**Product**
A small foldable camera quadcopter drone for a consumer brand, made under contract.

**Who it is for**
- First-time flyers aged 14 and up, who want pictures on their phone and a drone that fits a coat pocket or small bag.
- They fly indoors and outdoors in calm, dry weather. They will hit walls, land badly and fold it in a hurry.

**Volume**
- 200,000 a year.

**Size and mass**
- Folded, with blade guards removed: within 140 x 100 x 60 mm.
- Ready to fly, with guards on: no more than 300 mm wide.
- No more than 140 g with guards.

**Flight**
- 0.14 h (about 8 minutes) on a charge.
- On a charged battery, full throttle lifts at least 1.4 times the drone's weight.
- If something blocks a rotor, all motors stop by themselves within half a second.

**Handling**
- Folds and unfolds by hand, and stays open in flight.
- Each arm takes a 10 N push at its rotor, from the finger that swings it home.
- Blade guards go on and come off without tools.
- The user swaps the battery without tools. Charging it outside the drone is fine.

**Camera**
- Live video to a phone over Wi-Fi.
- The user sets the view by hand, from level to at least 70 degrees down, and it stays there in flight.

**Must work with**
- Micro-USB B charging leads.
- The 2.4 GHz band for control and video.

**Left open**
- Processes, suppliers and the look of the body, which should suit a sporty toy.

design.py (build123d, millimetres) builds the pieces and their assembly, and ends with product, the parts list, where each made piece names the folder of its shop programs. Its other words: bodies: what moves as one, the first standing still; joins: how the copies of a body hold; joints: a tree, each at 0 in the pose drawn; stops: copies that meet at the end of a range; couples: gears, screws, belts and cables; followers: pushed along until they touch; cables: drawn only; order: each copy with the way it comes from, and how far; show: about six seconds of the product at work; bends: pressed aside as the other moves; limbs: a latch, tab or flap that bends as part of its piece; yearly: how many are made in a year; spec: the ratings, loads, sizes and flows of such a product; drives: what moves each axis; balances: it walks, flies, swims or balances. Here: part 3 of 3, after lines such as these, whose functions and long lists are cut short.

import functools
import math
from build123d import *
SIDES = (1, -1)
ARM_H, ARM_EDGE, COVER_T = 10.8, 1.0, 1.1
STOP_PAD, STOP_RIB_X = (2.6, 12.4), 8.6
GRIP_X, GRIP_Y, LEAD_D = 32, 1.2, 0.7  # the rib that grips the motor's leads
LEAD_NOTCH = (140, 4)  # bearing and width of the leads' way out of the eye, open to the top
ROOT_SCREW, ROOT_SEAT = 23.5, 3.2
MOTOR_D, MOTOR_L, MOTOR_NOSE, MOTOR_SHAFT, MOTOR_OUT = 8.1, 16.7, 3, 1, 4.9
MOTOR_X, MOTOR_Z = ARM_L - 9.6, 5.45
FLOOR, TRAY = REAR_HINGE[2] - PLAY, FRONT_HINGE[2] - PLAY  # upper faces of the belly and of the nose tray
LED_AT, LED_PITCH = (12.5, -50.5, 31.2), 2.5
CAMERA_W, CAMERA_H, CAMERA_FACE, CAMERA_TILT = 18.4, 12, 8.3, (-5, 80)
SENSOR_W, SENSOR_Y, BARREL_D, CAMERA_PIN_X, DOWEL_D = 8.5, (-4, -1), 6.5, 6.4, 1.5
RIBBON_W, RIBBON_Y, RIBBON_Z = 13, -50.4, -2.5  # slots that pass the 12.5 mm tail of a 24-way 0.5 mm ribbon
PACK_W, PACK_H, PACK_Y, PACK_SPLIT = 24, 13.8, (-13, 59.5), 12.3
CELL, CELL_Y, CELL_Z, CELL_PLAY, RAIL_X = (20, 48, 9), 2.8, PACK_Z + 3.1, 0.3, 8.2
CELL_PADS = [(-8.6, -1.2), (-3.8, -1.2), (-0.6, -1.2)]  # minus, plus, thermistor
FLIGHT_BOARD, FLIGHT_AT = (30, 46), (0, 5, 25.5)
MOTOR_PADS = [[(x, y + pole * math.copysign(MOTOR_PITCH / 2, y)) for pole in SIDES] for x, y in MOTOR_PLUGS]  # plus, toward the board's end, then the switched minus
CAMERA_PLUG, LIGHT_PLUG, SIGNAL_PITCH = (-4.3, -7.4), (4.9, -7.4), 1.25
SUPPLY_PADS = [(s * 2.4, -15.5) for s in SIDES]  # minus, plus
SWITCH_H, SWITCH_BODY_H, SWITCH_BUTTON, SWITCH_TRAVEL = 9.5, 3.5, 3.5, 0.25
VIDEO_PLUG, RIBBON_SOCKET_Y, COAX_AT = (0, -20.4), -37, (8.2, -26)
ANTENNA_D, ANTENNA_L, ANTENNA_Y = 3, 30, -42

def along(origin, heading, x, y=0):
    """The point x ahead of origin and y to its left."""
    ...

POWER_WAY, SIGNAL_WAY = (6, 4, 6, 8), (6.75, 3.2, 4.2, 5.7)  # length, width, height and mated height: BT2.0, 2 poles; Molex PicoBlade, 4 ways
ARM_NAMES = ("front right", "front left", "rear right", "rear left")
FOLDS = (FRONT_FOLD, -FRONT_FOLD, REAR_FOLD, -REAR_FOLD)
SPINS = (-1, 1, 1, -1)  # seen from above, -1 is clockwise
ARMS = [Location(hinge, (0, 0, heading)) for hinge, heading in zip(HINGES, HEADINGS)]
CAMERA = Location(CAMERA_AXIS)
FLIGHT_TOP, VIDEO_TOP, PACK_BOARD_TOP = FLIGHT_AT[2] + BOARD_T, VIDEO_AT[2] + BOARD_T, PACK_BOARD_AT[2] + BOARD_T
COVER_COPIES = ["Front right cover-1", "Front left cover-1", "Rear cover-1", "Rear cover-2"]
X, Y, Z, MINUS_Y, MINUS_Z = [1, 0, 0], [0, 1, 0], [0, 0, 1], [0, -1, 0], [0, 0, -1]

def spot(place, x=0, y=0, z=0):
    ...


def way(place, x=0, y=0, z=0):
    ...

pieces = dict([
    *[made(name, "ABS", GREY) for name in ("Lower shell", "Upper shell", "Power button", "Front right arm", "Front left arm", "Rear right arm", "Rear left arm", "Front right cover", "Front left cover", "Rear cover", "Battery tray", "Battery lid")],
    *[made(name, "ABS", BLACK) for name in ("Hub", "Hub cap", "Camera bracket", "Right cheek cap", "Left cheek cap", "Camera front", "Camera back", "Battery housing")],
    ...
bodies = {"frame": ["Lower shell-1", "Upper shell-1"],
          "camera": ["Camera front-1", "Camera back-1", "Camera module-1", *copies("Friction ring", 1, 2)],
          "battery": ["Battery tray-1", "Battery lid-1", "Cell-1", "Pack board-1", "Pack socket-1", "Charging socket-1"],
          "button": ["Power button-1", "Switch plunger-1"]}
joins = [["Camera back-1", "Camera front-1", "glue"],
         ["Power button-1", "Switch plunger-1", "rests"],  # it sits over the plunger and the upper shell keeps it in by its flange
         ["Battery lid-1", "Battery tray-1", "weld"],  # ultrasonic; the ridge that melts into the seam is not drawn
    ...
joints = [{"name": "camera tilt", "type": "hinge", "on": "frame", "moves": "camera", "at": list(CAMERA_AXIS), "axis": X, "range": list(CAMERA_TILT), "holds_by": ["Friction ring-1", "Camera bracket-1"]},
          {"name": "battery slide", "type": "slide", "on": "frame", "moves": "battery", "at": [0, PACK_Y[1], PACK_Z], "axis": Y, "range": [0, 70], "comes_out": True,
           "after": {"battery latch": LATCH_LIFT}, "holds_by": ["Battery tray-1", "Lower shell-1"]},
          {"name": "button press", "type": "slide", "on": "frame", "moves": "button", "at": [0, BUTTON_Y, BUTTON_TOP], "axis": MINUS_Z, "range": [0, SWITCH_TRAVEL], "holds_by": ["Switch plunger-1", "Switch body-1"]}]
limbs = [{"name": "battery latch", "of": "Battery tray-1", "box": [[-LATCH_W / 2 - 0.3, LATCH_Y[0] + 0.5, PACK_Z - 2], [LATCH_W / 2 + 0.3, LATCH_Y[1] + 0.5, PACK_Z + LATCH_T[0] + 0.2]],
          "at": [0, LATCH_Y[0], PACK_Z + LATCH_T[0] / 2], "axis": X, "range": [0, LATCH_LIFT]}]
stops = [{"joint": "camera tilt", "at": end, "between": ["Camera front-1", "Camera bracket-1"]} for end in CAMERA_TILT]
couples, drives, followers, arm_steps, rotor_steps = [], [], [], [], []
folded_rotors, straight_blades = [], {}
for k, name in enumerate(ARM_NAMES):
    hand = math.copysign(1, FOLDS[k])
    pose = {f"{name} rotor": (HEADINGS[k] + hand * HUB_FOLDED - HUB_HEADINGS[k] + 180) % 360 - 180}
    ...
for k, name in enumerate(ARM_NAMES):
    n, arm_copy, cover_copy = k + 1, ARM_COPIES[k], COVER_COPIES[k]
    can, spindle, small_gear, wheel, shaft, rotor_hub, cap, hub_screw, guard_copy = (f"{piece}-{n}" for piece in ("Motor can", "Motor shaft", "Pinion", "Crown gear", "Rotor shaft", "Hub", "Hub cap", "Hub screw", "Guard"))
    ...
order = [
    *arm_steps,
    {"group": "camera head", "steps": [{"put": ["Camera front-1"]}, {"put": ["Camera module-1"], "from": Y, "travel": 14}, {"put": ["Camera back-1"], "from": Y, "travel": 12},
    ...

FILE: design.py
# Supply: one cell, 3.7 V, 25 C (18 A), through its protection (opens at 20 A), the blade plug (15 A) and two 18 AWG leads to the flight board;
# Charging: 5 V from the micro-USB socket, through a single-cell lithium charger chip on the pack's board (0.5 A, 4.2 V), which reads the cell's thermistor; the chip isn't drawn.
# Motors: 1.2 A each in hover, 1.9 A flat out, 7.8 A stalled; each is switched by a MOSFET good for 20 A, with a 3 A freewheel diode, through a 9 A plug and its own 26 AWG pair.
# Red or white is on plus at every plug; the white and black motors have their leads the other way round, and so turn the other way. No brakes or encoders.
# A shunt under each MOSFET is read in every pulse; from current, duty and cell voltage the controller sees a blocked rotor at any throttle, and stops the motors within 0.2 s.
# Common switch: the motors' plus passes one P-channel MOSFET, which a pull-up holds open. The controller closes it through a small transistor; with no pulse from the firmware for 0.1 s,
# the watchdog pulls that transistor's gate down and resets the controller, which leaves the switch open until the next start. Logic and video are fed from ahead of it.
# When the button stops the controller, it first opens the switch, then lets the watchdog's input float, which halts the timer; the watchdog must be of a type that allows this.
# Logic: 3.0 V, 40 mA from a regulator behind a reverse-polarity MOSFET: controller, inertial sensor, barometer and radio, all on the flight board.
# Video: 3.7 V, 0.3 A, switched by a MOSFET, with the serial pair in a 4-way lead; the video board makes 3.3, 2.8 and 1.2 V for Wi-Fi and sensor, reached by ribbon and coax.
# Lights: 10 mA each, on one MOSFET, through a 3-way lead: plus in the middle, linked from anode to anode, and a return for each. The button wakes and stops the controller; with it off the gate pull-downs hold all motors off.
cables = []


def lead(d, colour, *points):
    """Points are (body, place) or (body, place, direction)."""
    cables.append({"d": d, "finish": f"{colour} plastic", "through": [[body, *(list(v) for v in rest)] for body, *rest in points]})


POWER_TOP, SIGNAL_TOP = POWER_WAY[3], SIGNAL_WAY[3]
for k, name in enumerate(ARM_NAMES):
    hand, side = math.copysign(1, FOLDS[k]), SIDES[k % 2]
    for pole, (pad_x, pad_y), colour in zip(SIDES, MOTOR_PADS[k], ("red", "blue") if SPINS[k] < 0 else ("white", "black")):
        apart = 0.45 * pole
        z = MOTOR_Z + apart
        in_arm = [(GRIP_X + 1, GRIP_Y + pole * LEAD_D / 2, MOTOR_Z), (GRIP_X - 1, GRIP_Y + pole * LEAD_D / 2, MOTOR_Z), (ROOT_SCREW, 2.9, z), (STOP_RIB_X, 3.95, z), (0, 4.35, z), (-2.3, 3.7, z + 0.9),
                  *[(*along((0, 0), LEAD_NOTCH[0], reach, -apart), height) for reach, height in ((5, 8.6), (5.6, ARM_H - 0.2))]]
        # out through the top of the eye, to a loose loop that lies over the arm's web, as near to the folded notch as to the open one
        if k < 2:
            loop = [(11.5, -33, 40.8 + apart), (7.5, -36, 40.6 + apart), (3.8, -32, 40.4 + apart), (5, -22, 40.2 - apart)]
        else:
            loop = [(16.3 - apart, 33.2 - apart, 17.2), (15.2 - apart, 36.5, 20), (15 - apart, 37.5, 27), (13 - apart, 33, 35)]
        over_plug = (pad_x, pad_y + math.copysign(3.5, pad_y), FLIGHT_TOP + POWER_TOP + 4.3 - 0.6 * pole)
        lead(LEAD_D, colour, (f"{name} arm", spot(ARMS[k], MOTOR_X - MOTOR_L + 0.4, hand * pole * 1.2, MOTOR_Z), way(ARMS[k], -1)),
             *[(f"{name} arm", spot(ARMS[k], x, hand * y, z)) for x, y, z in in_arm], *[("frame", (side * x, y, z)) for x, y, z in loop],
             ("frame", over_plug), ("frame", (pad_x, pad_y, FLIGHT_TOP + POWER_TOP), MINUS_Z))
for (x, y), colour in zip(SUPPLY_PADS, ("black", "red")):
    lead(1.6, colour, ("frame", (x, y, PACK_SPLIT - 0.05), Z), ("frame", (x, y, FLIGHT_AT[2]), Z))
for (x, y), d, colour in zip(CELL_PADS, (1.5, 1.5, 0.6), ("black", "red", "white")):
    lead(d, colour, ("battery", (x, CELL_Y, PACK_BOARD_TOP + CELL_Y - y), MINUS_Y), ("battery", (x, y, PACK_BOARD_TOP), MINUS_Z))
for pin, colour in enumerate(("red", "black", "yellow", "white")):
    x = SIGNAL_PITCH * (pin - 1.5)
    lead(0.6, colour, ("frame", (CAMERA_PLUG[0] + x, CAMERA_PLUG[1], FLIGHT_TOP + SIGNAL_TOP), Z), ("frame", (x - 3, -13, 36.5), MINUS_Y), ("frame", (x - 0.5, -19.8, 31.5)), ("frame", (VIDEO_PLUG[0] + x, VIDEO_PLUG[1], VIDEO_TOP + SIGNAL_TOP), MINUS_Z))
ANODE, CATHODE = -LED_PITCH / 2, LED_PITCH / 2  # outward from each light's axis
LEG_END, OVER_ANTENNA = LED_AT[1] + 4, (ANTENNA_Y, TRAY + ANTENNA_D + 1.8)
for pin, (colour, side, leg) in enumerate((("black", -1, CATHODE), ("red", 1, ANODE), ("black", 1, CATHODE))):
    x = SIGNAL_PITCH * (pin - 1)
    lead(0.6, colour, ("frame", (LIGHT_PLUG[0] + x, LIGHT_PLUG[1], FLIGHT_TOP + SIGNAL_TOP), Z), ("frame", (x + 3.5, -14, 39), MINUS_Y), ("frame", (side * (2.5 + leg / 2), -32, 38)),
         ("frame", (side * (10.5 + leg), *OVER_ANTENNA)), ("frame", (side * (LED_AT[0] + leg), LEG_END, LED_AT[2]), MINUS_Y))
lead(0.6, "red", ("frame", (LED_AT[0] + ANODE, LEG_END, LED_AT[2]), Y), *[("frame", (side * 7, *OVER_ANTENNA)) for side in SIDES], ("frame", (-LED_AT[0] - ANODE, LEG_END, LED_AT[2]), MINUS_Y))
# The ribbon is drawn by its thickness; its socket and the coax plug are parts of the video board and not drawn
lead(0.2, "#c77a1e", ("camera", spot(CAMERA, 0, SENSOR_Y[1], RIBBON_Z), Y), ("camera", spot(CAMERA, 0, CAMERA_H / 2, RIBBON_Z), Y), ("frame", (0, RIBBON_Y + 0.3, 23), Z), ("frame", (0, RIBBON_Y, TRAY), Z),
     ("frame", (0, -47.8, TRAY + 2.4), Y), ("frame", (0, -45.2, TRAY - 1), MINUS_Z), ("frame", (0, -45.4, VIDEO_TOP + 2.6), MINUS_Z), ("frame", (0, -43.4, VIDEO_TOP + 0.6), Y),
     ("frame", (0, RIBBON_SOCKET_Y - 2, VIDEO_TOP + 0.6), Y))
lead(0.8, "grey", ("frame", (5, ANTENNA_Y, TRAY), MINUS_Z), ("frame", (6.2, -37, 24.5), Y), ("frame", (7.8, -30, 25), Y), ("frame", (*COAX_AT, VIDEO_TOP + 1.2), MINUS_Z))


def rotors(turns):
    return {f"{name} rotor": 360 * turns * spin for name, spin in zip(ARM_NAMES, SPINS)}


def folded(*arms, angle=180):
    return {f"{ARM_NAMES[k]} fold": math.copysign(min(abs(FOLDS[k]), angle), FOLDS[k]) for k in arms}


show = [
    {"move": {joint: value for pose in folded_rotors for joint, value in pose.items()}, "seconds": 0.4},
    {"move": folded(2, 3, angle=75), "seconds": 0.7},
    {"move": folded(2, 3, angle=0), "seconds": 0.6},
    {"move": folded(0, 1), "seconds": 0.8},
    {"move": folded(0, 1, angle=0), "seconds": 0.7},
    {"move": {"button press": SWITCH_TRAVEL}, "seconds": 0.2},
    {"move": {"button press": 0, **straight_blades, **rotors(1)}, "light": True, "seconds": 0.6},
    {"move": {"camera tilt": 75, **rotors(3.5)}, "seconds": 1.1, "steady": True},
    {"move": {"camera tilt": 0, **rotors(6)}, "seconds": 1.1, "steady": True},
]

product = {
    "name": "Folding camera quadcopter",
    "yearly": 200000,
    "pieces": pieces, "bodies": bodies, "joins": joins, "joints": joints, "stops": stops, "couples": couples, "drives": drives, "limbs": limbs, "followers": followers,
    "bends": [[f"Guard-{k + 1}", cover_copy] for k, cover_copy in enumerate(COVER_COPIES)],  # the cup spreads the guard's jaws
    "cables": cables, "order": order, "show": show,
    "balances": True,
    "spec": {"grams": 108,  # an estimate: 100 g in flight, and the guards
             "volts": 3.7, "watts": 15, "run_hours": 0.14,
             "loads": [{"joint": f"{name} fold", "newtons": 10} for name in ARM_NAMES]},  # a finger that swings an arm home
}
